**Background**

Offices, schools and accountants keep punched A4 paper for years and still add to it or take from it every week. They need a stiff lever arch file that stands on a shelf, shows what is in it, and opens flat on a desk. We plan 500,000 a year.

**Goals**

- Hold 500 sheets of 80 g A4 (about 50 mm, 25 N) and keep the stack pressed together when the file stands, is carried or is turned over.
- Let a user file or take out a bundle of 100 sheets (10 mm) at once, anywhere in the stack.
- Open and close the mechanism with one hand and 20 N at most.
- Stay shut when carried, yet let the front cover be opened with 10 N or less at its edge.
- Come off a tightly packed shelf with one finger.
- Show a changeable label of at least 40 x 90 mm.
- Last 10,000 openings, and survive a careless 30 N on the lever in any position.

**Constraints**

- Paper punched to ISO 838: two holes of 6 mm (± 0.5), 80 mm apart (± 0.5), 12 mm from the edge. Dividers are up to 225 mm wide and 297 mm high.
- Shelves have 350 mm of clear height and 320 mm of depth. Each file may take up 90 mm of shelf.
- Empty mass 700 g at most.
- Dry offices, handled daily. No edge may cut hands or paper.
- Works cost €1.20 at most, packing excluded.
- The maker is a stationery manufacturer with moulding, printing, plating, wire forming, presswork, cold heading, turning, laminating, die cutting and film welding. Its suppliers offer die castings, extrusions, fasteners, textiles, adhesives and springs.

# The design

**What the paper and the shelf fix**

The 80 mm hole pitch fixes the pitch of whatever the paper hangs on. The smallest hole is 5.5 mm. Wire of 4 mm leaves 1.5 mm of play there. Wire of 5 mm would leave 0.5 mm, which the pitch tolerance can use up.

The posts stand 53 mm from the spine's outer face, so the paper starts at 41 mm and a 225 mm divider ends at 266 mm. A cover 285 mm deep and 320 mm high protects it on every side and fits the shelf.

The load cases are:
- 25 N of paper, which hole tolerances may hang on one post
- the closing force inside the mechanism
- 30 N of misuse on the lever
- about 31 N when a full file is set down on one corner

**Straight posts under swinging arches**

Plain round rings are cheaper. But a 50 mm stack centred on a ring of 33 mm radius bows by 33 - √(33² - 25²) = 11.5 mm, and no clamp can slide along it. I choose two straight posts on the rear cover, met by two arches that swing toward the spine.

The posts bend 30° near the top, so post and arch meet end to end. Each post has a point that enters a cup in the arch tip. The cup's mouth is 3.2 mm and the point's flat 1.4 mm, so the joint can gather in 0.9 mm of error.

Arches, axle and a U-shaped crank are one 4 mm wire. Separate arches welded to an axle would need two welds and a jig to line up the tips. The arches swing 26° and leave about 25 mm open, enough for the 10 mm bundle.

**Shutting past dead centre**

A hook latch would hold the arches, but would need its own release. Instead the lever carries a roller, 21 mm from its pivot, that presses the crank down and stops 10° past dead centre, with the lever's foot on a rib of the base plate. Paper pulling on the arches then only pushes the lever harder against its stop.

The arches are bent so that their tips meet 4.7° of crank early and press. I estimate 130 N at the roller when shut and 171 N at dead centre. Shut, each tip presses with up to 130 x 17.2 / (2 x 63) = 18 N. Wire of 3 mm would give about a third of that for the same bend, since stiffness goes with the fourth power.

The roller sits 3.65 mm past centre, so lifting starts at 130 x 3.65 / 82 = 6 N at the paddle, before friction. I expect about 10 N in all.

A roller can push the crank but not pull it, so a leaf spring under the crank opens the arches. The paddle lies 13 to 22 mm from the axle, between the turned sheets, whose edges come to 11 mm, and the filed ones, which start at 28 mm.

**One pressing carries the mechanism**

A welded bracket and separate bearings would spend the cost aim on joints. The base plate is therefore a single 1.2 mm pressing that includes:
- the lever bracket
- two tabs curled round the axle
- stops for crank and lever
- a seat for the leaf spring
- a 2 mm rib under each post

Most of the lever bracket's load passes the two necks beside its wall. The reliefs there are 3 mm wide and end in a full round, to keep the stress down.

**A clamp that grips anywhere**

A ratchet would hold in steps and need teeth on the posts. I use a channel-shaped bar with two 2 mm spring rods that pinch the posts. Each rod is sprung 0.6 mm at each post, 8 mm from its support, which gives 35 N. Four contacts at a friction of 0.2 hold 4 x 35 x 0.2 = 28 N.

Sliding a button 18 mm wedges the rods apart and frees the bar. The button's cam spreads each rod 3 mm at its middle, which moves it 0.74 mm at the posts, enough to undo the 0.6 mm. The cam rests in a bulge of the rods, whose side is its ramp. This rises 1.8 mm in the first 8 mm, where the rods press with 19 N at most and the button takes up to 2 x 19 x (0.23 + 0.25) = 18 N, and only 1 mm in the last 9 mm. At 26 N a rod and a friction of 0.25, the button takes 2 x 26 x (0.11 + 0.25) = 19 N; at a friction of 0.15 it takes 14 N. A spread of 3.9 mm up an even rise of 3.6 mm would take 24 to 32 N.

The bar is 23 mm wide. That gives the spread rods the 17.1 mm they need inside, and stays within the paper's edge, 12 mm from the posts.

The posts are straight up to 57.6 mm, so that the bar can grip on a full stack. With a 75 mm spine they would end 7 mm lower. That would leave 43 mm under the bar, about 430 sheets, and a bar laid on 500 would keep the arches from shutting. The spine is therefore 82 mm wide.

**A cover of one creased board**

A 2 mm polypropylene cover has about 415 cm³, or 375 g. At roughly €2 a kilogram that is €0.75 of the €1.20. Grey board costs far less. A 3 mm board would add some 140 g and take the file past 700 g, so it is 2 mm.

Three boards joined by film would need spacing at each hinge. One board with two 45° creases per hinge keeps itself in register and lets the cover lie flat.

Soft PVC film of 0.2 mm covers both sides. It stretches round the hinges and takes a high-frequency weld, so the clear label pocket needs no other fixing. The outer film turns 15 mm over the edges and hides them. The liner runs shorter than the board round a closed hinge, so its rivet holes and slots are 1.4 mm longer.

**Arches that lock the front cover**

An elastic strap is one more piece to wear out. Here the arch crowns enter two metal-lined slots in the front cover. Without slots the spine would have to clear the arch tops at 80.9 mm and grow from 82 to 85.7 mm.

A curled nib in each slot snaps 1.4 mm under the wire. The nibs face apart, so a shift of the cover deepens one catch as it eases the other. A lined finger hole of 26.5 mm low on the spine serves for pulling the file out.

**Making half a million**

- Board, films, pocket and label are cut with steel-rule dies, which want flat outlines.
- Base plate, lever and clamp bar come from progressive dies in DC01 strip, quarter-hard for plate and lever. The bar's burr is turned inside its channel.
- Finger ring and slot eyelets are drawn from 0.3 mm strip and rolled over in the cover. The edge protectors are folded from the same strip and squeezed on.
- Posts and both pins are cold headed in C10C. The arch wire is formed from C10C as well.
- Rods and leaf spring are spring steel. Leaf and rods are formed to shape and nickel plated, like the other metal pieces except the bought rivets.
- Roller and button are moulded in acetal, with draft and no undercuts.
- The four 4 x 6 mm semi-tubular rivets are bought. They grip 3.6 mm: 2.4 mm of cover and 1.2 mm of plate.

**Order of assembly**

1. Stake the roller and its pin to the lever. Put the button and rods into the bar.
2. Rivet the posts into the base plate, and slip the bar over them before the arches are in the way.
3. Lay in the arch wire and curl the tabs over it. Rivet on the lever and slide in the leaf spring.
4. Glue liner and skin to the flat board and turn the edges.
5. Weld on the pocket and insert the label. Fit the edge protectors, finger ring and eyelets.
6. Rivet the mechanism to the rear cover and fold the cover shut.

**Check against the brief**

- **500 sheets:** met. The stack ends 54.4 mm above the cover, and the 6.5 mm bar on top of it reaches 60.9 mm, below the joint at 66.2 mm, where the arches have to shut. At one post's root, 25 N of paper at mid-stack and 18 N at the tip give √((25 x 26)² + (18 x 63)²) / 6.3 = 207 MPa; drawn C10C yields from about 300 MPa.
- **Stack kept pressed:** to be tested. The straight post ends at 57.6 mm, the rods lie 3 mm above the bar's lower edge and the paper starts at 4.4 mm. That leaves 57.6 - 3 - 4.4 = 50 mm under the bar, all 500 sheets. Grip is by friction, and on very slick posts may fall below 20 N. A full stack weighs 25 N, so even 28 N leaves little for jolts. If the bar slips, the rods must pinch by more than 0.6 mm, and cam and bulge be redrawn to suit.
- **10 mm bundle:** met, about 25 mm.
- **20 N to work:** to be tested; estimate 10 N at the lever and 14 to 19 N at the clamp's button.
- **Cover shut when carried, 10 N to open:** to be tested; estimate 3 N.
- **One-finger pull:** hole provided; to be tested on a packed shelf.
- **Label:** met, 48 x 110 mm for the 40 x 90 mm asked.
- **10,000 openings:** to be tested. I estimate some 33,000 at the plate's necks.
- **30 N on the lever:** to be tested. I estimate a set from 34 N sideways on the lever and 42 N at the plate.
- **ISO 838 and dividers:** met; pitch 80 mm, wire 4 mm. The smallest hole keeps 1.5 mm of play for 0.5 mm of pitch error, and dividers end 19 mm inside the front edge and 11.5 mm inside top and bottom.
- **Shelf:** met. Over rivet heads, arch crowns, finger ring and protectors the file is 84.5 wide, 286.6 deep and 320.3 mm high; the limits are 90, 320 and 350 mm.
- **Mass:** met, 607 g by calculation, of 700 g allowed.
- **Opens flat:** met; each cover needs 90° at its hinge and has 180°.
- **Safe edges:** to be tested. Bar and protectors are not tumbled and rely on burrs that face inward.
- **€1.20:** not costed; material, plating and assembly have to be priced before release. Grey board, the one-piece plate, the one-piece arch wire and plated plain steel serve it.

Two more points stay open. The raised lever hangs loose on its stop; it needs a detent there, unless the buyer, still to be asked, accepts it. The skin takes a lasting set at the creases; if it cracks there in the 10,000 openings, it needs a softer film or rounder creases.

design.py (build123d, millimetres) builds the pieces and their assembly, and ends with product, the parts list, where each made piece names the folder of its shop programs. Its other words: bodies: what moves as one, the first standing still; joins: how the copies of a body hold; joints: a tree, each at 0 in the pose drawn; after: joints that move first; holds_by: the pair that keeps a setting, or hand, or load; stops: copies that meet at the end of a range; loops: pins that close a linkage; followers: pushed along until they touch; springs: their two ends; order: each copy with the way it comes from, and how far; show: about six seconds of the product at work; set: formed after fitting; comes_out: pulls right out; along: threaded on before the wire is fixed; bends: pressed aside as the other moves; limbs: a latch, tab or flap that bends as part of its piece; carries: the load of its use; yearly: how many are made in a year; spec: the ratings, loads, sizes and flows of such a product; aside: pushed off its place meanwhile.

FILE: design.py
from math import asin, atan2, cos, degrees, hypot, radians, sin, sqrt, tan

from build123d import *


# Cover
WIDTH, DEPTH, HEIGHT, CORNER_R = 82, 285, 320, 3
FILM = 0.2
BOARD, TURN_IN = 2, 15  # one lined grey board; the skin is turned over its edges all round
FACET, CREASE_R = 5, 4.2  # each hinge is two creases of 45 degrees through skin, board and liner
COVER = BOARD + 2 * FILM  # skin, board and liner
HEM = (COVER + FILM) / 2  # outer radius of a turned edge
LINER_SPARE = 1.4  # a hinge is so much shorter inside when folded; the liner's holes clear the board's, flat and folded

# Label and pocket
POCKET_W, POCKET_H, POCKET_Z, SEAM, SEAM_BREAK = 56, 114, 162, 3.5, 14
POCKET_T, LABEL_T, LABEL_PINCH = 0.3, 0.3, 0.04  # the flat film is stretched over the label and presses it
LABEL_W, LABEL_H = 48, 110

# Finger ring, slot eyelets and edge protectors
STRIP, ROLL, HOLE_PLAY = 0.3, 2, 0.1  # steel strip, and the lip rolled over inside the cover
RING_BORE, RING_RIM, RING_Z = 26.5, 2.5, 90
SLOT_L, SLOT_W, SLOT_RIM, SLOT_Y = 37, 7.5, 2.2, 31
NIB_W, NIB_TIP, NIB_SLIT, NIB_CURL = 12, 5, 0.5, 225  # a tapered tongue of the barrel, curled inward
NIB_CATCH = 1.4  # the nibs face apart, and each reaches so far under its arch
GUARD_START, GUARD_RISE, GUARD_LEG, GUARD_R, MITRE_GAP = 45, 29, 3.2, 0.5, 0.2
GUARD_HALF = HEM - 0.04  # the legs are squeezed into the film
TOOTH_W, TOOTH_BITE, TOOTH_PITCH = 2, 0.7, 25  # teeth on both legs are pricked into the board
MID = STRIP + HEIGHT / 2

# Posts and arches; in the mechanism x runs from the axle to the posts, y along the axle and z off the rear cover
PITCH, WIRE = 80, 4  # for ISO 838 punching: holes of 6 mm, 80 mm apart and 12 mm from the edge
CROWN_IN = 1.7  # the middle of the wire stands so far into the front cover
CROWN = WIDTH - 2 * COVER + CROWN_IN
SPAN, ARCH_R, POST_R, KNEE_R = 40, 20, 12, 6
LEG_BACK, KINK_Z = 2, 20  # each leg leans back to a kink
KINK_FREE, CROWN_FREE = 6, -2.5  # degrees bent further when free: the tips meet 4.7 degrees of crank early, and press
TIP_ANGLE, POINT, CUP, CUP_BORE, CUP_DEPTH = 30, 1.3, 3.2, 2, 1  # a point in a cup
COLLAR_D = 6.4
CRANK, CRANK_HALF = 17.5, 19
CRANK_SHUT, CRANK_SWING = 10, 26  # degrees
LUG_W, LUG_L, LUG_H, END_PLAY = 1.6, 1.6, 0.9, 0.05  # a lug nipped up outside each hinge tab locates the axle
AXLE_Y = SLOT_Y - ARCH_R + LEG_BACK

# Base plate
PLATE, PLATE_BACK, PLATE_FRONT, PLATE_L, PLATE_R = 1.2, -6, 71, 120, 4
RELIEF = 1.4  # width of the cut round a tab
RIB_X, RIB_L, RIB_W, RIB_H = 28.5, 46, 7, 2  # a rib runs from the axle to each post, and carries it
POST_HOLE_R = 1  # a post's tenon swells into the corners of a square hole, and cannot turn
BOSS_D, BOSS_H = 8, 1.5
TAB_Y, TAB_W, TAB_WINDOW, CURL_R, CURL = 28, 5, 14, WIRE / 2 + 0.05, 270
BRIDGE_X, BRIDGE_L, BRIDGE_W, BRIDGE_H = 12, 20, 4, 1.9
PEG_X, PEG_D, PEG_H = 5, 3, 0.5
WALL_HALF, WALL_H = 29, 9  # the bracket's foot runs on as a wall from rib to rib
WALL_RELIEF = 3  # the cut beside each end of the wall is so wide, and ends in a full round
RIVET_D, RIVET_HEAD, RIVET_BORE, RIVET_SET, RIVET_HOLE = 4, 7, 2.8, 6, 4.2  # semi-tubular rivet 4 x 6
RIVETS = [(x, side * y) for x, y in ((12, 51), (59, 31)) for side in (1, -1)]
AXLE, RIB_TOP = PLATE + CURL_R, PLATE + RIB_H
CRANK_X, CRANK_Z = CRANK * cos(radians(CRANK_SHUT)), AXLE + CRANK * sin(radians(CRANK_SHUT))

# Lever, roller, bracket and leaf spring
LEVER_X, LEVER_T, LEVER_L, HUB_R = 20, 2, 92, 7
PADDLE_L, PADDLE_W, PADDLE_Y = 20, 9, -22  # the paddle lies between the edges of the filed and the turned sheets
ROLLER_D, ROLLER_L, THROW = 8, 7, 21
PAST_CENTRE, LEVER_SWING = 10, 125  # degrees
PIVOT_D, PIVOT_TENON, PIN_D, PIN_TENON = 5, 3.5, 4, 3
PLAY, PIVOT_PLAY, RIVET_PLAY, HEAD_H, STAKE_H = 0.2, 0.1, 0.1, 1.2, 0.9
ROLLER_AT = (THROW * sin(radians(PAST_CENTRE)), -THROW * cos(radians(PAST_CENTRE)))  # from the pivot
PIVOT_Z = CRANK_Z + (WIRE + ROLLER_D) / 2 - ROLLER_AT[1]
BRACKET_X, BRACKET_TOP, BRACKET_HALF, BRACKET_ROOT = LEVER_X + LEVER_T + BOSS_H, PIVOT_Z + 8, 8.6, -22
STOP_Y, STOP_TIP, TAIL = BRACKET_HALF + 2 * PLATE, 12.5, 15  # the bracket's flange stops the open crank, and the open lever by its tail
STOP_Z, STOP_TOP = AXLE + CRANK * sin(radians(CRANK_SHUT + CRANK_SWING)) + WIRE / 2, PIVOT_Z - HUB_R
LEAF_T, LEAF_W, LEAF_R, LEAF_X, LEAF_L = 0.4, 16, 2, -5.5, 24.5
LEAF_FREE = 28  # degrees by which the free leaf stands wider open

# Compressor bar, its rods and its button
BAR_L, BAR_W, BAR_H, BAR_T, BAR_R, BAR_TRAVEL = 140, 23, 6.5, 0.6, 3, 53  # the released rods' bulges stay 2.4 inside the flanges
POST_SLOT_L, POST_SLOT_W = 10, 4.6
EAR_Y, EAR_W, EAR_H, EAR_WINDOW = 48, 11, 6.3, 9
ROD_D, ROD_R, ROD_DROP, BULGE, BULGE_HALF, HOOK_Y, HOOK_SLOT = 2, 4, 3.5, 2.8, 17, 53, 4.5
RAMP, RAMP_HALF = 1, 8  # from here outward the bulge's sides are flatter, as the rods press harder there
ROD_PINCH, ROD_FREED = 0.6, 3  # each rod is sprung so far by the posts, and so far at its middle by the cam
ROD_X = (WIRE + ROD_D) / 2 - ROD_PINCH
PAD_W, PAD_L, PAD_H, FLANGE_W, FLANGE_L, FLANGE_T = 7, 14, 1.4, 14, 32, 1.7
THUMB_H, CAM_H, BUTTON_TRAVEL = 4, 3.8, 18
CAM_D = 2 * (ROD_X + ROD_FREED) - ROD_D

# Outer faces of the three panels, with z pointing inward, and the seat of the mechanism
REAR = Plane((-WIDTH / 2, 0, MID), x_dir=(0, 1, 0), z_dir=(1, 0, 0))
FRONT = Plane((WIDTH / 2, 0, MID), x_dir=(0, 1, 0), z_dir=(-1, 0, 0))
SPINE = Plane((0, 0, MID), x_dir=(-1, 0, 0), z_dir=(0, 1, 0))
SEAT = Plane((COVER - WIDTH / 2, AXLE_Y, MID), x_dir=(0, 1, 0), z_dir=(1, 0, 0))
PANELS = {"rear": REAR, "spine": SPINE, "front": FRONT}
POSTS = [(SPAN, side * PITCH / 2) for side in (1, -1)]
SLOTS = [(SLOT_Y, y) for _, y in POSTS]
RIVET_HOLES = [(AXLE_Y + x, y) for x, y in RIVETS]
RING_AT = (0, RING_Z - MID)
UP = (Align.CENTER, Align.CENTER, Align.MIN)


def outline(corners):
    """A face from corners (x, y), or (x, y, radius) where they are rounded."""
    with BuildSketch() as shape:
        Polygon(*[(x, y) for x, y, *_ in corners], align=None)
        for x, y, radius in [corner for corner in corners if len(corner) == 3]:
            fillet(shape.vertices().sort_by_distance((x, y, 0))[0], radius)
    return shape.sketch


def mirrored(half):
    """Corners on the +x side, followed by their images on the -x side."""
    return half + [(-x, *rest) for x, *rest in half[::-1]]


def folded(points, radius, thickness):
    """The section of a bent sheet, from the corners of its middle line and its inside radius."""
    with BuildSketch() as section:
        with BuildLine():
            FilletPolyline(*points, radius=radius + thickness / 2)
        trace(line_width=thickness)
    return section.sketch


def bent_wire(points, radii, d):
    """Round wire along a line of corners, each bent to its own radius."""
    points = [Vector(point) for point in points]
    with BuildPart() as wire:
        with BuildLine() as path:
            start = points[0]
            for before, corner, after, radius in zip(points, points[1:], points[2:], radii):
                way_in, way_out = (corner - before).normalized(), (after - corner).normalized()
                reach = radius * tan(radians(way_in.get_angle(way_out) / 2))
                Line(start, corner - way_in * reach)
                start = corner + way_out * reach
                TangentArc(corner - way_in * reach, start, tangent=way_in)
            Line(start, points[-1])
        with BuildSketch(Plane(points[0], z_dir=points[1] - points[0])):
            Circle(d / 2)
        sweep(path=path.wire())
    return wire.part


def openings(panel, spare=0):
    """What is punched through a panel of each layer before gluing; in the covers the holes run on by spare, away from the spine."""
    grow = 2 * (STRIP + HOLE_PLAY)
    with BuildSketch() as holes:
        if panel == "rear":
            with Locations(*RIVET_HOLES), Locations((spare / 2, 0)):
                if spare:
                    SlotOverall(RIVET_HOLE + spare, RIVET_HOLE)
                else:
                    Circle(RIVET_HOLE / 2)
        elif panel == "front":
            with Locations(*SLOTS), Locations((spare / 2, 0)):
                SlotOverall(SLOT_L + grow + spare, SLOT_W + grow)
        else:
            with Locations(RING_AT):
                Circle((RING_BORE + grow) / 2)
    return holes.sketch


def layer(depth, thickness, margin, edge_radius=0, spare=0):
    """A layer so deep under the cover's outer face, creased at both hinges, that ends a margin inside the cover's edges."""
    inset = depth + thickness / 2
    x, facet = WIDTH / 2 - inset, FACET - inset * (1 - tan(radians(22.5)))
    with BuildPart() as sheet:
        with BuildSketch(Plane.XY.offset(MID)):
            add(folded(mirrored([(x, DEPTH - margin), (x, inset + facet), (x - facet, inset)]), CREASE_R - depth - thickness, thickness))
        extrude(amount=HEIGHT / 2 - margin, both=True)
        if 0 <= margin < CORNER_R:
            fillet(sheet.edges().filter_by(Axis.X).group_by(Axis.Y)[-1], CORNER_R - margin)
        if edge_radius:
            rim = [*sheet.faces().group_by(Axis.Z)[-1], *sheet.faces().group_by(Axis.Z)[0]]
            fillet([edge for face in rim for edge in face.edges() if edge.length > WIDTH], edge_radius)
        for panel, plane in PANELS.items():
            with BuildSketch(plane):
                add(openings(panel, spare))
            extrude(amount=2 * COVER, both=True, mode=Mode.SUBTRACT)
    return sheet.part


def make_skin():
    with BuildPart() as skin:
        add(layer(0, 2 * HEM, 0, HEM - FILM / 2))
        add(layer(FILM, COVER - FILM, FILM, HEM - 1.5 * FILM), mode=Mode.SUBTRACT)
        add(layer(COVER - FILM, 3 * FILM, TURN_IN), mode=Mode.SUBTRACT)
    return skin.part


def make_board():
    return layer(FILM, BOARD, HEM)


def make_liner():
    return layer(COVER - FILM, FILM, HEM, spare=LINER_SPARE)


def make_label():
    with BuildPart() as label:
        Box(LABEL_W, LABEL_H, LABEL_T, align=(Align.CENTER, Align.MAX, Align.MIN))
    return label.part


def pocket_room(lift=0):
    """The room under the pocket, raised by lift; it runs out through the mouth at y = 0 and a break in the lower seam."""
    with BuildPart() as room:
        with BuildSketch(Plane.XY.offset(lift)):
            Rectangle(POCKET_W - 2 * SEAM, 2 * (POCKET_H - SEAM))
            Rectangle(SEAM_BREAK, 2 * (POCKET_H + SEAM))
        extrude(amount=LABEL_T - LABEL_PINCH, taper=60)
    return room.part


def make_pocket():
    with BuildPart() as pocket:
        Box(POCKET_W, 2 * POCKET_H, POCKET_T, align=UP)
        add(pocket_room(POCKET_T))
        add(pocket_room(), mode=Mode.SUBTRACT)
        Box(POCKET_W, POCKET_H, 2 * BOARD, align=(Align.CENTER, Align.MAX, Align.MIN), mode=Mode.INTERSECT)
    return pocket.part


def eyelet_section(r, rim):
    """Beaded rim, barrel and rolled lip."""
    with BuildSketch() as section:
        for width, z in ((rim, 0), (ROLL, COVER)):
            with Locations((r + width / 2, z)):
                Circle(width / 2)
                Circle(width / 2 - STRIP, mode=Mode.SUBTRACT)
        with Locations((r, 0)):
            Rectangle(2 * rim, COVER, align=Align.MIN, mode=Mode.SUBTRACT)
            Rectangle(STRIP, COVER, align=Align.MIN)
    return section.sketch


def round_about(section, straight=0):
    """A section carried round z, or round an oblong with straight sides along x."""
    with BuildPart() as ring:
        if straight:
            end = Plane((straight / 2, 0, 0), x_dir=(0, -1, 0), z_dir=(-1, 0, 0)) * section
            revolve(end.faces(), Axis((straight / 2, 0, 0), (0, 0, 1)), 180)
            extrude(end.faces(), amount=straight, dir=(-1, 0, 0))
            add(Rot(Z=180) * ring.part)
        else:
            revolve((Plane.XZ * section).faces(), Axis.Z)
    return ring.part


def make_finger_ring():
    return round_about(eyelet_section(RING_BORE / 2, RING_RIM))


NIB_R = (SLOT_W / 2 + STRIP - WIRE / 2 + NIB_CATCH) / 2
NIB_Y = SLOT_W / 2 + STRIP - NIB_R
NIB_Z = COVER - CROWN_IN + sqrt((WIRE / 2 + NIB_R) ** 2 - NIB_Y**2) + PLAY  # the curl lies just behind the crown


def make_slot_eyelet():
    wall = SLOT_W / 2
    with BuildPart() as nib:
        with BuildSketch(Plane.XY.offset(NIB_Z)), Locations((0, wall + STRIP / 2)):
            Rectangle(NIB_W, STRIP)
        revolve(axis=Axis((0, NIB_Y, NIB_Z), (1, 0, 0)), revolution_arc=NIB_CURL)
        with BuildSketch():
            add(outline(mirrored([(NIB_TIP / 2, NIB_Y - 2 * NIB_R), (NIB_TIP / 2, NIB_Y - NIB_R / 2), (NIB_W / 2, wall), (NIB_W / 2, 2 * wall)])))
        extrude(amount=2 * NIB_Z, mode=Mode.INTERSECT)
    with BuildPart() as eyelet:
        add(round_about(eyelet_section(wall, SLOT_RIM), SLOT_L - SLOT_W))
        with BuildSketch(Plane.XY.offset(COVER)), Locations((0, wall)):
            Rectangle(NIB_W + 2 * NIB_SLIT, 2 * SLOT_RIM)
        extrude(amount=ROLL, mode=Mode.SUBTRACT)
        with BuildSketch(Plane.XY.offset(COVER)), Locations((0, wall + STRIP / 2)):
            Rectangle(NIB_W, STRIP)
        extrude(amount=NIB_Z - COVER)
        add(nib.part)
    return eyelet.part


GUARD_RUNS = (DEPTH - GUARD_R - GUARD_START, GUARD_RISE - GUARD_R - STRIP)  # straight on each side of the corner
GUARD_TOP = GUARD_LEG - GUARD_R - STRIP
TOOTH = mirrored([(TOOTH_W / 2, 0), (TOOTH_W / 2, STRIP), (STRIP / 2, STRIP + TOOTH_BITE)])


def tooth_places(length):
    return [length - TOOTH_PITCH * (n + 0.25) for n in range(round(length / TOOTH_PITCH))]


def guard_channel(length):
    x, y = GUARD_HALF + STRIP / 2, -GUARD_R - STRIP / 2
    with BuildPart() as channel:
        with BuildSketch(Plane((0, 0, 0), x_dir=(0, 0, 1), z_dir=(-1, 0, 0))):
            add(folded(mirrored([(x, GUARD_TOP), (x, y)]), STRIP, STRIP))
        extrude(amount=length)
        split(bisect_by=Plane((-MITRE_GAP, 0, 0), z_dir=(-1, -1, 0)))
        for side in (1, -1):  # the teeth, turned in from the legs' edges
            with BuildSketch(Plane((0, GUARD_TOP, side * (GUARD_HALF + STRIP)), x_dir=(side, 0, 0), z_dir=(0, 1, 0))):
                with Locations(*[(-side * at, 0) for at in tooth_places(length)]):
                    add(outline(TOOTH))
            extrude(amount=STRIP)
    return channel.part


def make_edge_protector(channel=guard_channel):
    with BuildPart() as guard:
        with BuildSketch(Plane.XZ), Locations((GUARD_R + STRIP / 2, 0)):
            Rectangle(STRIP, 2 * (GUARD_HALF - STRIP))
        revolve(axis=Axis((0, 0, 0), (0, 0, -1)), revolution_arc=90)
        add(channel(GUARD_RUNS[0]))
        add(mirror(channel(GUARD_RUNS[1]), Plane((0, 0, 0), z_dir=(1, 1, 0)), mode=Mode.PRIVATE))
    return guard.part


def make_mounting_rivet():
    grip, lip = COVER + PLATE, (RIVET_SET - RIVET_BORE) / 2
    with BuildPart() as rivet:
        with BuildSketch(Plane.XZ):
            add(outline([(0, -HEAD_H), (RIVET_HEAD / 3, -HEAD_H, 3), (RIVET_HEAD / 2, -0.3), (RIVET_HEAD / 2, 0), (RIVET_D / 2, 0),
                         (RIVET_D / 2, grip), (RIVET_SET / 2, grip), (RIVET_SET / 2, grip + lip / 2, 0.6),
                         (RIVET_BORE / 2, grip + lip / 2, 0.6), (RIVET_BORE / 2, grip - 0.2), (0, grip - 0.8)]))
        revolve(axis=Axis.Z)
    return rivet.part


def boss(lift):
    """The upper (lift = PLATE) or lower (lift = 0) side of an embossed boss."""
    return Pos(Z=lift) * Solid.make_cone(BOSS_D / 2 + BOSS_H, BOSS_D / 2, BOSS_H)


def rib(lift):
    """The upper or lower side of an embossed rib."""
    with BuildPart() as ridge:
        with BuildSketch(Plane.XY.offset(lift + RIB_H)):
            RectangleRounded(RIB_L, RIB_W, RIB_H)
        extrude(amount=-RIB_H, taper=-45)
    return ridge.part


def rounded_box(x0, y0, x1, y1, radius):
    return [(x0, y0, radius), (x1, y0, radius), (x1, y1, radius), (x0, y1, radius)]


PLATE_CORNERS = rounded_box(PLATE_BACK, -PLATE_L / 2, PLATE_FRONT, PLATE_L / 2, PLATE_R)
TAB_WINDOWS = [rounded_box(-PLATE, y - TAB_W / 2 - RELIEF, TAB_WINDOW, y + TAB_W / 2 + RELIEF, 0.5) for y in (TAB_Y, -TAB_Y)]
RIBS = [(RIB_X, y) for _, y in POSTS]
BRACKET_CORNERS = [(-WALL_HALF, 2 * PLATE), (WALL_HALF, 2 * PLATE), (WALL_HALF, WALL_H, 4), (BRACKET_HALF, WALL_H, 1),
                   (BRACKET_HALF, STOP_Z, 1), (STOP_Y - PLATE, STOP_Z), (STOP_Y - PLATE, STOP_TOP), (BRACKET_HALF, STOP_TOP, 1),
                   (BRACKET_HALF, BRACKET_TOP, 6), (-BRACKET_HALF, BRACKET_TOP, 6), (BRACKET_ROOT, WALL_H, 3), (-WALL_HALF, WALL_H, 4)]  # y, z
STOP_CORNERS = [(BRACKET_X - PLATE, STOP_Z), (BRACKET_X - PLATE, STOP_TOP), (STOP_TIP, STOP_TOP, 3), (STOP_TIP, STOP_Z, 1)]  # x, z
WINDOW_HALF = [(BRACKET_X - PLATE, WALL_HALF + WALL_RELIEF), (BRACKET_X + WALL_H + RELIEF, WALL_HALF + WALL_RELIEF, 4),
               (BRACKET_X + WALL_H + RELIEF, 24, 1), (BRACKET_X + STOP_TOP + 2 * RELIEF, 24, 2), (BRACKET_X + BRACKET_TOP + RELIEF, 10, 3)]
WINDOW = WINDOW_HALF + [(x, -y, *r) for x, y, *r in WINDOW_HALF[::-1]]  # wall and bracket are cut from here
RELIEF_ENDS = [(BRACKET_X - PLATE, side * (WALL_HALF + WALL_RELIEF / 2)) for side in (1, -1)]

def make_base_plate(curl=CURL):
    x, y = BRACKET_X + PLATE / 2, STOP_Y + PLATE / 2
    with BuildPart() as plate:
        with BuildSketch():
            add(outline(PLATE_CORNERS))
            add([outline(window) for window in (WINDOW, *TAB_WINDOWS)], mode=Mode.SUBTRACT)
            with Locations(*RELIEF_ENDS):
                Circle(WALL_RELIEF / 2, mode=Mode.SUBTRACT)
            with Locations(*RIVETS):
                Circle(RIVET_HOLE / 2, mode=Mode.SUBTRACT)
        extrude(amount=PLATE)
        for side in (1, -1):  # hinge tabs
            with Locations((-PLATE, side * TAB_Y, 0)):
                Box(PLATE, TAB_W, PLATE, align=(Align.MIN, Align.CENTER, Align.MIN))
            with BuildSketch(Plane.YZ), Locations((side * TAB_Y, PLATE / 2)):
                Rectangle(TAB_W, PLATE)
            revolve(axis=Axis((0, 0, AXLE), (0, -1, 0)), revolution_arc=curl)
        with BuildSketch(Plane.XZ):  # wall and bracket
            add(folded([(BRACKET_X - 2 * PLATE, PLATE / 2), (x, PLATE / 2), (x, 3 * PLATE)], PLATE, PLATE))
        extrude(amount=WALL_HALF, both=True)
        with BuildSketch(Plane.YZ.offset(BRACKET_X)):
            add(outline(BRACKET_CORNERS))
        extrude(amount=PLATE)
        with BuildSketch(Plane.XY.offset(STOP_Z)):  # stop flange
            add(folded([(x, STOP_Y - 2 * PLATE), (x, y), (BRACKET_X - 2 * PLATE, y)], PLATE, PLATE))
        extrude(amount=STOP_TOP - STOP_Z)
        with BuildSketch(Plane.XZ.offset(-STOP_Y)):
            add(outline(STOP_CORNERS))
        extrude(amount=-PLATE)
        pivot = Plane((BRACKET_X + PLATE, 0, PIVOT_Z), z_dir=(-1, 0, 0)).location
        for form, places in ((rib, RIBS), (boss, [pivot])):
            with Locations(*places):
                add(form(PLATE))
                add(form(0), mode=Mode.SUBTRACT)
        with BuildSketch(pivot):  # holes in boss and ribs
            Circle((PIVOT_TENON + RIVET_PLAY) / 2)
        with BuildSketch(), Locations(*POSTS):
            RectangleRounded(WIRE + RIVET_PLAY, WIRE + RIVET_PLAY, POST_HOLE_R)
        extrude(amount=RIB_TOP, mode=Mode.SUBTRACT)
        for lift, mode in ((PLATE, Mode.ADD), (0, Mode.SUBTRACT)):  # bridge and peg for the leaf spring
            with BuildSketch(Plane.YZ.offset(BRIDGE_X)), Locations((0, lift)):
                Trapezoid(BRIDGE_L, BRIDGE_H, 45, align=(Align.CENTER, Align.MIN))
            extrude(amount=BRIDGE_W / 2, both=True, mode=mode)
            with Locations((PEG_X, 0, lift)):
                Cylinder(PEG_D / 2, PEG_H, align=UP, mode=mode)
    return plate.part


# The joint between arch and post, and the way from there toward the post
TIP_WAY = Vector(sin(radians(TIP_ANGLE)), 0, -cos(radians(TIP_ANGLE)))
TIP_RUN = (SPAN + LEG_BACK - ARCH_R * (1 - TIP_WAY.Z) - POST_R * (1 + TIP_WAY.Z)) / (2 * TIP_WAY.X)  # straight on each side of the joint
TIP = Vector(ARCH_R * (1 + cos(radians(TIP_ANGLE))) - LEG_BACK, 0, CROWN - ARCH_R * (1 - sin(radians(TIP_ANGLE)))) + TIP_WAY * TIP_RUN
POST_TIP = TIP - TIP_WAY * (POINT - (WIRE - CUP) / 2)

POST_KNEE = TIP + TIP_WAY * ((SPAN - TIP.X) / TIP_WAY.X)


def make_post():
    """Its headed collar stands on the rib, and its tenon is riveted under it."""
    with BuildPart() as post:
        add(bent_wire([(SPAN, 0, RIB_H), POST_KNEE, POST_TIP], [POST_R], WIRE))
        chamfer(post.faces().filter_by(GeomType.PLANE).sort_by(Axis.Z)[-1].edges(), POINT)
        with Locations((SPAN, 0, RIB_H - HEAD_H), (SPAN, 0, RIB_TOP)):
            Cylinder(COLLAR_D / 2, HEAD_H, align=UP)
        with BuildSketch(Plane.XY.offset(RIB_H)), Locations((SPAN, 0)):
            RectangleRounded(WIRE + RIVET_PLAY, WIRE + RIVET_PLAY, POST_HOLE_R)
        extrude(amount=PLATE)
    return post.part


def arch_path():
    peak = TIP - TIP_WAY * ((TIP.X + LEG_BACK) / TIP_WAY.X)
    side = [(x, PITCH / 2, z) for x, z in ((TIP.X, TIP.Z), (-LEG_BACK, peak.Z), (-LEG_BACK, KINK_Z), (0, AXLE))]
    side += [(0, CRANK_HALF, AXLE), (CRANK_X, CRANK_HALF, CRANK_Z)]
    radii = [ARCH_R, ARCH_R, KNEE_R, KNEE_R, KNEE_R]
    return side + [(x, -y, z) for x, y, z in side[::-1]], radii + radii[::-1]


def make_arch_wire(nipped=True):
    """Both arches, their axle and the crank between them, with a cup in each tip."""
    with BuildPart() as arches:
        add(bent_wire(*arch_path(), WIRE))
        with Locations(*[Plane((TIP.X, y, TIP.Z), z_dir=TIP_WAY) for _, y in POSTS]):
            add(round_about(outline([(0, 0), (CUP / 2, 0), (CUP_BORE / 2, (CUP_BORE - CUP) / 2), (CUP_BORE / 2, -CUP_DEPTH),
                                     (0, -CUP_DEPTH - 0.3 * CUP_BORE)])), mode=Mode.SUBTRACT)
        if nipped:
            with Locations((0, 0, AXLE)), GridLocations(0, 2 * (TAB_Y + END_PLAY) + TAB_W + LUG_L, 1, 2):
                Box(LUG_W, LUG_L, WIRE / 2 + LUG_H, align=UP)
    return arches.part


# The upper leg of the leaf spring lies against the crank
LEAF_Z = PLATE + LEAF_T + LEAF_R
LEAF_SLOPE = degrees(asin((LEAF_R + LEAF_T + WIRE / 2) / hypot(CRANK_X - LEAF_X, CRANK_Z - LEAF_Z)) - atan2(CRANK_Z - LEAF_Z, CRANK_X - LEAF_X))


def make_leaf_spring():
    """A hairpin: its lower leg lies under the plate's bridge and on its peg."""
    with BuildPart() as leaf:
        with BuildSketch(Plane.YZ), Locations((0, -LEAF_R - LEAF_T / 2)):
            Rectangle(LEAF_W, LEAF_T)
        revolve(axis=Axis.Y, revolution_arc=180 + LEAF_SLOPE)
        extrude(leaf.faces().filter_by(GeomType.PLANE).filter_by(Axis.Y, reverse=True), amount=LEAF_L)
        with Locations((PEG_X - LEAF_X, 0, -LEAF_R - LEAF_T)):
            Cylinder((PEG_D + PLAY) / 2, LEAF_T, align=UP, mode=Mode.SUBTRACT)
    return leaf.part


def lever_corners():
    """The lever's flat side, from the pivot. Shut, its foot stands on the plate's rib; open, its tail lies on the stop flange."""
    tail = [(*Vector(y, z).rotate(Axis.Z, LEVER_SWING), r) for y, z, r in ((-4, -HUB_R, 8), (TAIL, -HUB_R, 2), (TAIL, -1, 2))]
    foot, belly = RIB_TOP - PIVOT_Z, ROLLER_AT[1] - 5
    return [*[(y, z, r) for y, z, _, r in tail], (-HUB_R - 2, -4, 12), (-28, PADDLE_Y, 12), (-LEVER_L, PADDLE_Y), (-LEVER_L, PADDLE_Y - 5, 3),
            (-PITCH / 2 - 6, foot, 12), (-PITCH / 2 + 6, foot, 12), (-20, belly, 12), (tail[0][0], belly, 5)]


def make_lever():
    with BuildPart() as lever:
        with BuildSketch():
            add(outline(lever_corners()))
            Circle((PIVOT_D + PIVOT_PLAY) / 2, mode=Mode.SUBTRACT)
            with Locations(ROLLER_AT):
                Circle((PIN_TENON + RIVET_PLAY) / 2, mode=Mode.SUBTRACT)
        extrude(amount=LEVER_T)
        with BuildSketch(Plane.YZ.offset(-LEVER_L)):  # paddle
            y = PADDLE_Y + 1.5 * LEVER_T
            add(folded([(PADDLE_Y - 1, LEVER_T / 2), (y, LEVER_T / 2), (y, LEVER_T - PADDLE_W)], LEVER_T, LEVER_T))
        extrude(amount=PADDLE_L)
        fillet(lever.edges().group_by(Axis.Z)[0].filter_by(Axis.Y), 3)
    return lever.part


def rivet_corners(d, length, tenon, grip, tail=None):
    """Half section of a shoulder rivet from its shoulder; with tail, before it is staked."""
    head = [(0, -length - HEAD_H), (0.8 * d, -length - HEAD_H, 0.5), (0.8 * d, -length), (d / 2, -length), (d / 2, 0), (tenon / 2, 0)]
    if tail:
        return head + [(tenon / 2, grip + tail), (0, grip + tail)]
    return head + [(tenon / 2, grip), (0.75 * tenon, grip), (0.75 * tenon, grip + STAKE_H, 0.5), (0, grip + STAKE_H)]


PIVOT_RIVET = (PIVOT_D, LEVER_T + PIVOT_PLAY, PIVOT_TENON, PLATE)
ROLLER_PIN = (PIN_D, ROLLER_L + 2 * PLAY, PIN_TENON, LEVER_T)


def make_pivot_rivet():
    return round_about(outline(rivet_corners(*PIVOT_RIVET)))


def make_roller_pin():
    return round_about(outline(rivet_corners(*ROLLER_PIN)))


def make_roller():
    with BuildPart() as roller:
        with BuildSketch():
            Circle(ROLLER_D / 2)
        extrude(amount=-ROLLER_L, taper=0.5)
        Hole((PIN_D + PLAY) / 2)
    return roller.part


BUTTON_SLOT = (PAD_W + 2 * PLAY, PAD_L + BUTTON_TRAVEL)
EAR_ROOT = EAR_Y - 2.5 * BAR_T  # where the window round an ear begins
EAR_SLOT = (2 * ROD_X + ROD_D, ROD_D + PLAY)


def make_compressor_bar():
    """A channel that slides on the posts. The rods go up through the gate of each ear, and their hooks out into the flanges."""
    x, z = (BAR_W - BAR_T) / 2, -BAR_T / 2
    with BuildPart() as bar:
        with BuildSketch(Plane.XZ):
            add(folded(mirrored([(x, -BAR_H), (x, z)]), BAR_T, BAR_T))
        extrude(amount=BAR_L / 2, both=True)
        fillet(bar.edges().group_by(Axis.Z)[0].filter_by(Axis.X), BAR_R)
        with BuildSketch():
            with Locations((0, PITCH / 2)):
                SlotOverall(POST_SLOT_L, POST_SLOT_W)
            with Locations((0, EAR_ROOT)):
                RectangleRounded(EAR_W + 2 * RELIEF, EAR_WINDOW, 0.5, align=(Align.CENTER, Align.MIN))
            mirror(about=Plane.XZ)
            with Locations((0, -BUTTON_TRAVEL / 2)):
                RectangleRounded(*BUTTON_SLOT, 1)
        extrude(amount=-BAR_T, mode=Mode.SUBTRACT)
        with BuildSketch(Plane.YZ), Locations((HOOK_Y, -ROD_DROP), (-HOOK_Y, -ROD_DROP)):
            SlotOverall(HOOK_SLOT, ROD_D + PLAY)
        extrude(amount=BAR_W, both=True, mode=Mode.SUBTRACT)
        with BuildPart(mode=Mode.PRIVATE) as ear:
            with BuildSketch(Plane.YZ):
                add(folded([(EAR_ROOT, z), (EAR_Y, z), (EAR_Y, -EAR_H)], BAR_T, BAR_T))
            extrude(amount=EAR_W / 2, both=True)
            with BuildSketch(Plane.XZ.offset(-EAR_Y)), Locations((0, -ROD_DROP)):
                SlotOverall(*EAR_SLOT)
                Rectangle(ROD_D + PLAY, EAR_H, align=(Align.CENTER, Align.MAX))
            extrude(amount=BAR_T, both=True, mode=Mode.SUBTRACT)
        with PolarLocations(0, 2):
            add(ear.part)
    return bar.part


def rod_path():
    """Hooked at both ends, with a bulge in which the button's cam rests while the rods grip."""
    end, y = BAR_W / 2 + BAR_T, -BUTTON_TRAVEL
    return [(end, HOOK_Y, 0), (ROD_X, HOOK_Y, 0), (ROD_X, y + BULGE_HALF, 0), (ROD_X + RAMP, y + RAMP_HALF, 0), (ROD_X + BULGE, y, 0),
            (ROD_X + RAMP, y - RAMP_HALF, 0), (ROD_X, y - BULGE_HALF, 0), (ROD_X, -HOOK_Y, 0), (end, -HOOK_Y, 0)], [ROD_R] * 7


def make_gripping_rod():
    return bent_wire(*rod_path(), ROD_D)


def make_button():
    with BuildPart() as button:
        with BuildSketch():
            RectangleRounded(FLANGE_W, FLANGE_L, 2)
        extrude(amount=-FLANGE_T, taper=1)
        with BuildSketch():
            RectangleRounded(PAD_W, PAD_L, 1)
        extrude(amount=PAD_H, taper=1)
        with BuildSketch(Plane.XY.offset(PAD_H)):  # the ridge that the thumb pushes
            RectangleRounded(PAD_W - 1.2, 2.8, 0.8)
        extrude(amount=THUMB_H, taper=5)
        with BuildSketch(Plane.XY.offset(-FLANGE_T)):  # the cam that spreads the rods
            Circle(CAM_D / 2)
        extrude(amount=-CAM_H, taper=0.5)
        with BuildSketch(Plane.XY.offset(-FLANGE_T - CAM_H)):
            Circle(CAM_D / 2 - 2)
        extrude(amount=CAM_H + 1, taper=1, mode=Mode.SUBTRACT)
        fillet(button.edges(Select.LAST).group_by(Axis.Z)[-1], 0.4)
        for z in (PAD_H, -FLANGE_T):  # roots of the ridge and of the cam
            face = button.faces().filter_by(Plane.XY).filter_by_position(Axis.Z, z - 0.01, z + 0.01)[0]
            fillet([edge for wire in face.inner_wires() for edge in wire.edges()], 0.4)
    return button.part


if __name__ == "__main__":
    rear, front, spine, seat = REAR.location, FRONT.location, SPINE.location, SEAT.location
    mouth = Plane((0, 0, POCKET_Z + POCKET_H), x_dir=(1, 0, 0), z_dir=(0, -1, 0)).location
    pivot = seat * Plane((LEVER_X, 0, PIVOT_Z), x_dir=(0, 1, 0), z_dir=(1, 0, 0)).location
    bar = seat * Pos(SPAN, 0, RIB_TOP + BAR_H)
    eyelet, protector, rivet, post, rod = make_slot_eyelet(), make_edge_protector(), make_mounting_rivet(), make_post(), make_gripping_rod()
    corner = Pos(DEPTH - GUARD_R, GUARD_R - HEIGHT / 2)
    assembly = Compound(children=[
        Location() * make_skin(),  # Skin-1
        Location() * make_board(),  # Board-1
        Location() * make_liner(),  # Liner-1
        mouth * make_pocket(),  # Pocket-1
        mouth * make_label(),  # Label-1
        spine * Pos(RING_AT) * make_finger_ring(),  # Finger ring-1
        *[front * Pos(at) * Rot(Z=turn) * eyelet for at, turn in zip(SLOTS, (180, 0))],  # Slot eyelet
        *[rear * Pos(Z=z) * corner * protector for z in (HEM, WIDTH - HEM)],  # Edge protector
        *[rear * Pos(at) * rivet for at in RIVET_HOLES],  # Mounting rivet
        seat * make_base_plate(),  # Base plate-1
        *[seat * Pos(Y=y) * post for _, y in POSTS],  # Post
        seat * make_arch_wire(),  # Arch wire-1
        seat * Pos(LEAF_X, 0, LEAF_Z) * make_leaf_spring(),  # Leaf spring-1
        pivot * make_lever(),  # Lever-1
        pivot * Pos(Z=LEVER_T) * make_pivot_rivet(),  # Pivot rivet-1
        pivot * Pos(ROLLER_AT) * make_roller_pin(),  # Roller pin-1
        pivot * Pos(*ROLLER_AT, -PLAY) * make_roller(),  # Roller-1
        bar * make_compressor_bar(),  # Compressor bar-1
        *[bar * Pos(Z=-ROD_DROP) * Rot(Y=turn) * rod for turn in (0, 180)],  # Gripping rod
        bar * Pos(0, -BUTTON_TRAVEL, -BAR_T - PLAY / 2) * make_button(),  # Button-1
    ])


def seated(x, y, z):
    return list(SEAT.from_local_coords((x, y, z)))


def piece(name, material, finish, **more):
    return {name: {"folder": name.lower().replace(" ", "_"), "material": material, "finish": finish, **more}}


BLUE, NICKEL = "#0f56a8 plastic", "nickel"
SHEET = "steel DC01"  # plate and lever are of quarter-hard strip, DC01 C390
SOFT_WIRE = "cold-heading steel C10C"  # posts and arches are of bright-drawn wire
HINGE_X, HINGE_Y = WIDTH / 2, FACET + 1.8  # where the outer crease runs out
MOUNTING_RIVETS = [f"Mounting rivet-{n}" for n in (1, 2, 3, 4)]
EYELETS = ["Slot eyelet-1", "Slot eyelet-2"]
LAID_OPEN = {"front": 90, "rear": 90}
FRONT_LIFTED = {name: [20, 0, 0] for name in ("front", "front skin", "front liner", "Edge protector-2", *EYELETS)}
CLINCHED_AT = {"front": [WIDTH / 2 - HEM, SLOT_Y + (SLOT_L - SLOT_W) / 2, MID + PITCH / 2], "rear": seated(*RIVETS[2], -HEM)}


def crease(name, copy, side):
    """What lies beyond a hinge in one layer of the cover."""
    return {"name": name, "of": copy, "box": [[min(side, 0) * WIDTH, HINGE_Y, -1], [max(side, 0) * WIDTH, DEPTH + 1, HEIGHT + 1]],
            "at": [side * HINGE_X, HINGE_Y, MID], "axis": [0, 0, -side], "range": [0, 180]}


product = {
    "name": "Lever arch file",
    "yearly": 500000,
    "pieces": {
        **piece("Skin", "PVC", BLUE, flexible=True, set=True),
        **piece("Board", "card", "grey card"),
        **piece("Liner", "PVC", BLUE, flexible=True),
        **piece("Pocket", "PVC", "clear", flexible=True, set=True),
        **piece("Label", "card", "white card"),
        **piece("Finger ring", SHEET, NICKEL, set=True),
        **piece("Slot eyelet", SHEET, NICKEL, set=True),
        **piece("Edge protector", SHEET, NICKEL, set=True),
        "Mounting rivet": {"bought": "semi-tubular rivet 4 x 6, oval head, steel, grips 3.6", "material": "zinc steel", "finish": "zinc steel", "grams": 0.66, "set": True},
        **piece("Base plate", SHEET, NICKEL, set=True),
        **piece("Post", SOFT_WIRE, NICKEL, set=True),
        **piece("Arch wire", SOFT_WIRE, NICKEL, set=True),
        **piece("Leaf spring", "spring steel", NICKEL, flexible=True),
        **piece("Lever", SHEET, NICKEL),
        **piece("Pivot rivet", SOFT_WIRE, NICKEL, set=True),
        **piece("Roller pin", SOFT_WIRE, NICKEL, set=True),
        **piece("Roller", "acetal (POM)", "white plastic"),
        **piece("Compressor bar", SHEET, NICKEL),
        **piece("Gripping rod", "spring steel", NICKEL, flexible=True),
        **piece("Button", "acetal (POM)", "black plastic"),
    },
    "bodies": {
        "spine": ["Skin-1", "Board-1", "Liner-1"],
        "arch wire": ["Arch wire-1"],
        "lever arm": ["Lever-1", "Roller pin-1"],
        "wheel": ["Roller-1"],
        "compressor": ["Compressor bar-1", "Gripping rod-1", "Gripping rod-2"],
        "slider": ["Button-1"],
        "insert": ["Label-1"],
    },
    "limbs": [
        {**crease("front", "Board-1", 1), "with": [*EYELETS, "Edge protector-2"], "holds_by": ["Slot eyelet-1", "Arch wire-1"]},  # the nibs snap under the crowns
        {**crease("rear", "Board-1", -1), "after": {"front": 90},
         "with": [*MOUNTING_RIVETS, "Base plate-1", "Post-1", "Post-2", "Pivot rivet-1", "Leaf spring-1", "Edge protector-1"]},
        crease("front skin", "Skin-1", 1),
        crease("rear skin", "Skin-1", -1),
        crease("front liner", "Liner-1", 1),
        crease("rear liner", "Liner-1", -1),
    ],
    "loops": [  # skin and liner are glued and clinched to the board, and fold with it
        {"between": [f"{cover} {film}", cover], "at": at, "axis": [1, 0, 0], **hole}
        for cover, at in CLINCHED_AT.items() for film, hole in (("skin", {}), ("liner", {"type": "slot", "along": [0, 1, 0]}))
    ],
    "joins": [
        *[["Board-1", film, "glue"] for film in ("Skin-1", "Liner-1")],
        ["Pocket-1", "Skin-1", "weld"],  # high-frequency weld on three sides
        *[[name, "Board-1", "stake"] for name in ("Finger ring-1", *EYELETS)],
        *[[f"Edge protector-{n}", "Board-1", "crimp"] for n in (1, 2)],
        *[[name, "Base plate-1", "stake"] for name in (*MOUNTING_RIVETS, "Post-1", "Post-2", "Pivot rivet-1")],
        ["Roller pin-1", "Lever-1", "stake"],
    ],

    "joints": [
        {"name": "lever", "type": "hinge", "on": "rear", "moves": "lever arm", "at": seated(LEVER_X, 0, PIVOT_Z), "axis": [0, -1, 0],
         "range": [0, LEVER_SWING], "after": LAID_OPEN, "holds_by": ["Roller-1", "Arch wire-1"]},  # shut past dead centre; raised, it swings loose
        {"name": "roller", "type": "hinge", "on": "lever arm", "moves": "wheel", "at": seated(CRANK_X, ROLLER_AT[0], PIVOT_Z + ROLLER_AT[1]), "axis": [0, 1, 0]},
        {"name": "arches", "type": "hinge", "on": "rear", "moves": "arch wire", "at": seated(0, 0, AXLE), "axis": [0, 0, -1], "range": [0, CRANK_SWING], "after": LAID_OPEN},
        # beyond this straight travel the bar follows the bend of the posts and lifts out through the open arches
        {"name": "bar", "type": "slide", "on": "rear", "moves": "compressor", "at": seated(SPAN, 0, RIB_TOP + BAR_H), "axis": [1, 0, 0],
         "range": [0, BAR_TRAVEL], "after": {**LAID_OPEN, "lever": LEVER_SWING, "button": BUTTON_TRAVEL}, "comes_out": True, "holds_by": ["Gripping rod-1", "Post-1"]},
        {"name": "button", "type": "slide", "on": "compressor", "moves": "slider", "at": seated(SPAN, 0, RIB_TOP + BAR_H), "axis": [0, 0, 1],
         "range": [0, BUTTON_TRAVEL], "holds_by": ["Button-1", "Gripping rod-1"]},
        {"name": "label", "type": "slide", "on": "spine", "moves": "insert", "at": [0, 0, POCKET_Z], "axis": [0, 0, 1],
         "range": [0, LABEL_H], "comes_out": True, "holds_by": ["Pocket-1", "Label-1"]},
    ],
    "stops": [
        {"joint": "lever", "at": 0, "between": ["Lever-1", "Base plate-1"]},
        {"joint": "lever", "at": LEVER_SWING, "between": ["Lever-1", "Base plate-1"]},
        {"joint": "arches", "at": 0, "between": ["Arch wire-1", "Post-1"]},
        {"joint": "arches", "at": CRANK_SWING, "between": ["Arch wire-1", "Base plate-1"]},
        {"joint": "bar", "at": 0, "between": ["Compressor bar-1", "Base plate-1"]},
        {"joint": "button", "at": 0, "between": ["Button-1", "Compressor bar-1"]},
        {"joint": "button", "at": BUTTON_TRAVEL, "between": ["Button-1", "Compressor bar-1"]},
    ],
    "followers": [{"joint": "arches", "between": ["Arch wire-1", "Roller-1"], "toward": 1}],
    "springs": [{"copy": "Leaf spring-1", "from": ["rear", seated(CRANK_X, 0, PLATE)], "to": ["arch wire", seated(CRANK_X, 0, CRANK_Z - WIRE / 2)]}],
    "bends": [["Gripping rod-1", "Button-1"], ["Gripping rod-2", "Button-1"]],
    "order": [
        {"group": "lever", "steps": [
            {"put": ["Roller pin-1"]},
            {"put": ["Roller-1"], "from": [0, 1, 0], "travel": 15},
            {"put": ["Lever-1"], "from": [0, 1, 0], "travel": 15}]},
        {"group": "bar", "steps": [
            {"put": ["Compressor bar-1"]},
            {"put": ["Button-1"], "from": [-1, 0, 0], "travel": 15},
            {"put": ["Gripping rod-1"], "path": [[0, -ROD_X, 0], [-10, 0, 0]]},
            {"put": ["Gripping rod-2"], "path": [[0, ROD_X, 0], [-10, 0, 0]]}]},
        {"group": "mechanism", "steps": [
            {"put": ["Base plate-1"]},
            {"put": ["Post-1", "Post-2"], "from": [1, 0, 0], "travel": 10},
            {"put": ["@bar"], "path": [[51, 0, 0], [6, -1.5, 0], [8, -4, 0], [20, 0, 0]]},
            {"put": ["Arch wire-1"], "path": [[1, -1.5, 0], [20, -20, 0]]},
            {"put": ["@lever"], "from": [0, 0, -1], "travel": 70},
            {"put": ["Pivot rivet-1"], "from": [0, -1, 0], "travel": 35},
            {"put": ["Leaf spring-1"], "from": [0, -1, 0], "travel": 30}]},
        {"put": ["Board-1"]},
        {"put": ["Liner-1"], "from": [0, 1, 0], "travel": DEPTH},
        {"put": ["Skin-1"], "from": [0, -1, 0], "travel": DEPTH + 2 * TURN_IN},
        {"put": ["Pocket-1"], "from": [0, -1, 0], "travel": 20},
        {"put": ["Label-1"], "from": [0, 0, 1], "travel": 160},
        {"put": ["Edge protector-1", "Edge protector-2"], "from": [0, 1, -1], "travel": 20},
        {"put": ["Finger ring-1"], "from": [0, -1, 0], "travel": 20},
        {"put": EYELETS, "from": [1, 0, 0], "travel": 20},
        {"put": ["@mechanism"], "path": [[1, 0, 0], [0, 300, 0]], "aside": FRONT_LIFTED},
        {"put": MOUNTING_RIVETS, "from": [-1, 0, 0], "travel": 20},
    ],
    "show": [
        {"move": {"front": 160}, "seconds": 1},
        {"move": {"rear": 30}, "seconds": 0.5},
        {"move": {"lever": LEVER_SWING, "button": BUTTON_TRAVEL}, "seconds": 1.3},
        {"move": {"bar": 40}, "seconds": 0.6},
        {"move": {"bar": 0}, "seconds": 0.5},
        {"move": {"lever": 0, "button": 0}, "seconds": 1},
        {"move": {"rear": 0}, "seconds": 0.5},
        {"move": {"front": 0}, "seconds": 1},
    ],
    "carries": [{"on": ["Post-1", "Post-2"], "newtons": 25}],  # 500 sheets of A4
    "spec": {"size": [WIDTH, DEPTH, HEIGHT], "grams": 607, "loads": [{"joint": "lever", "newtons": 30}],
             "work": [{"drive": "lever", "by": "finger", "out": "arches", "travel": CRANK_SWING}]},
}
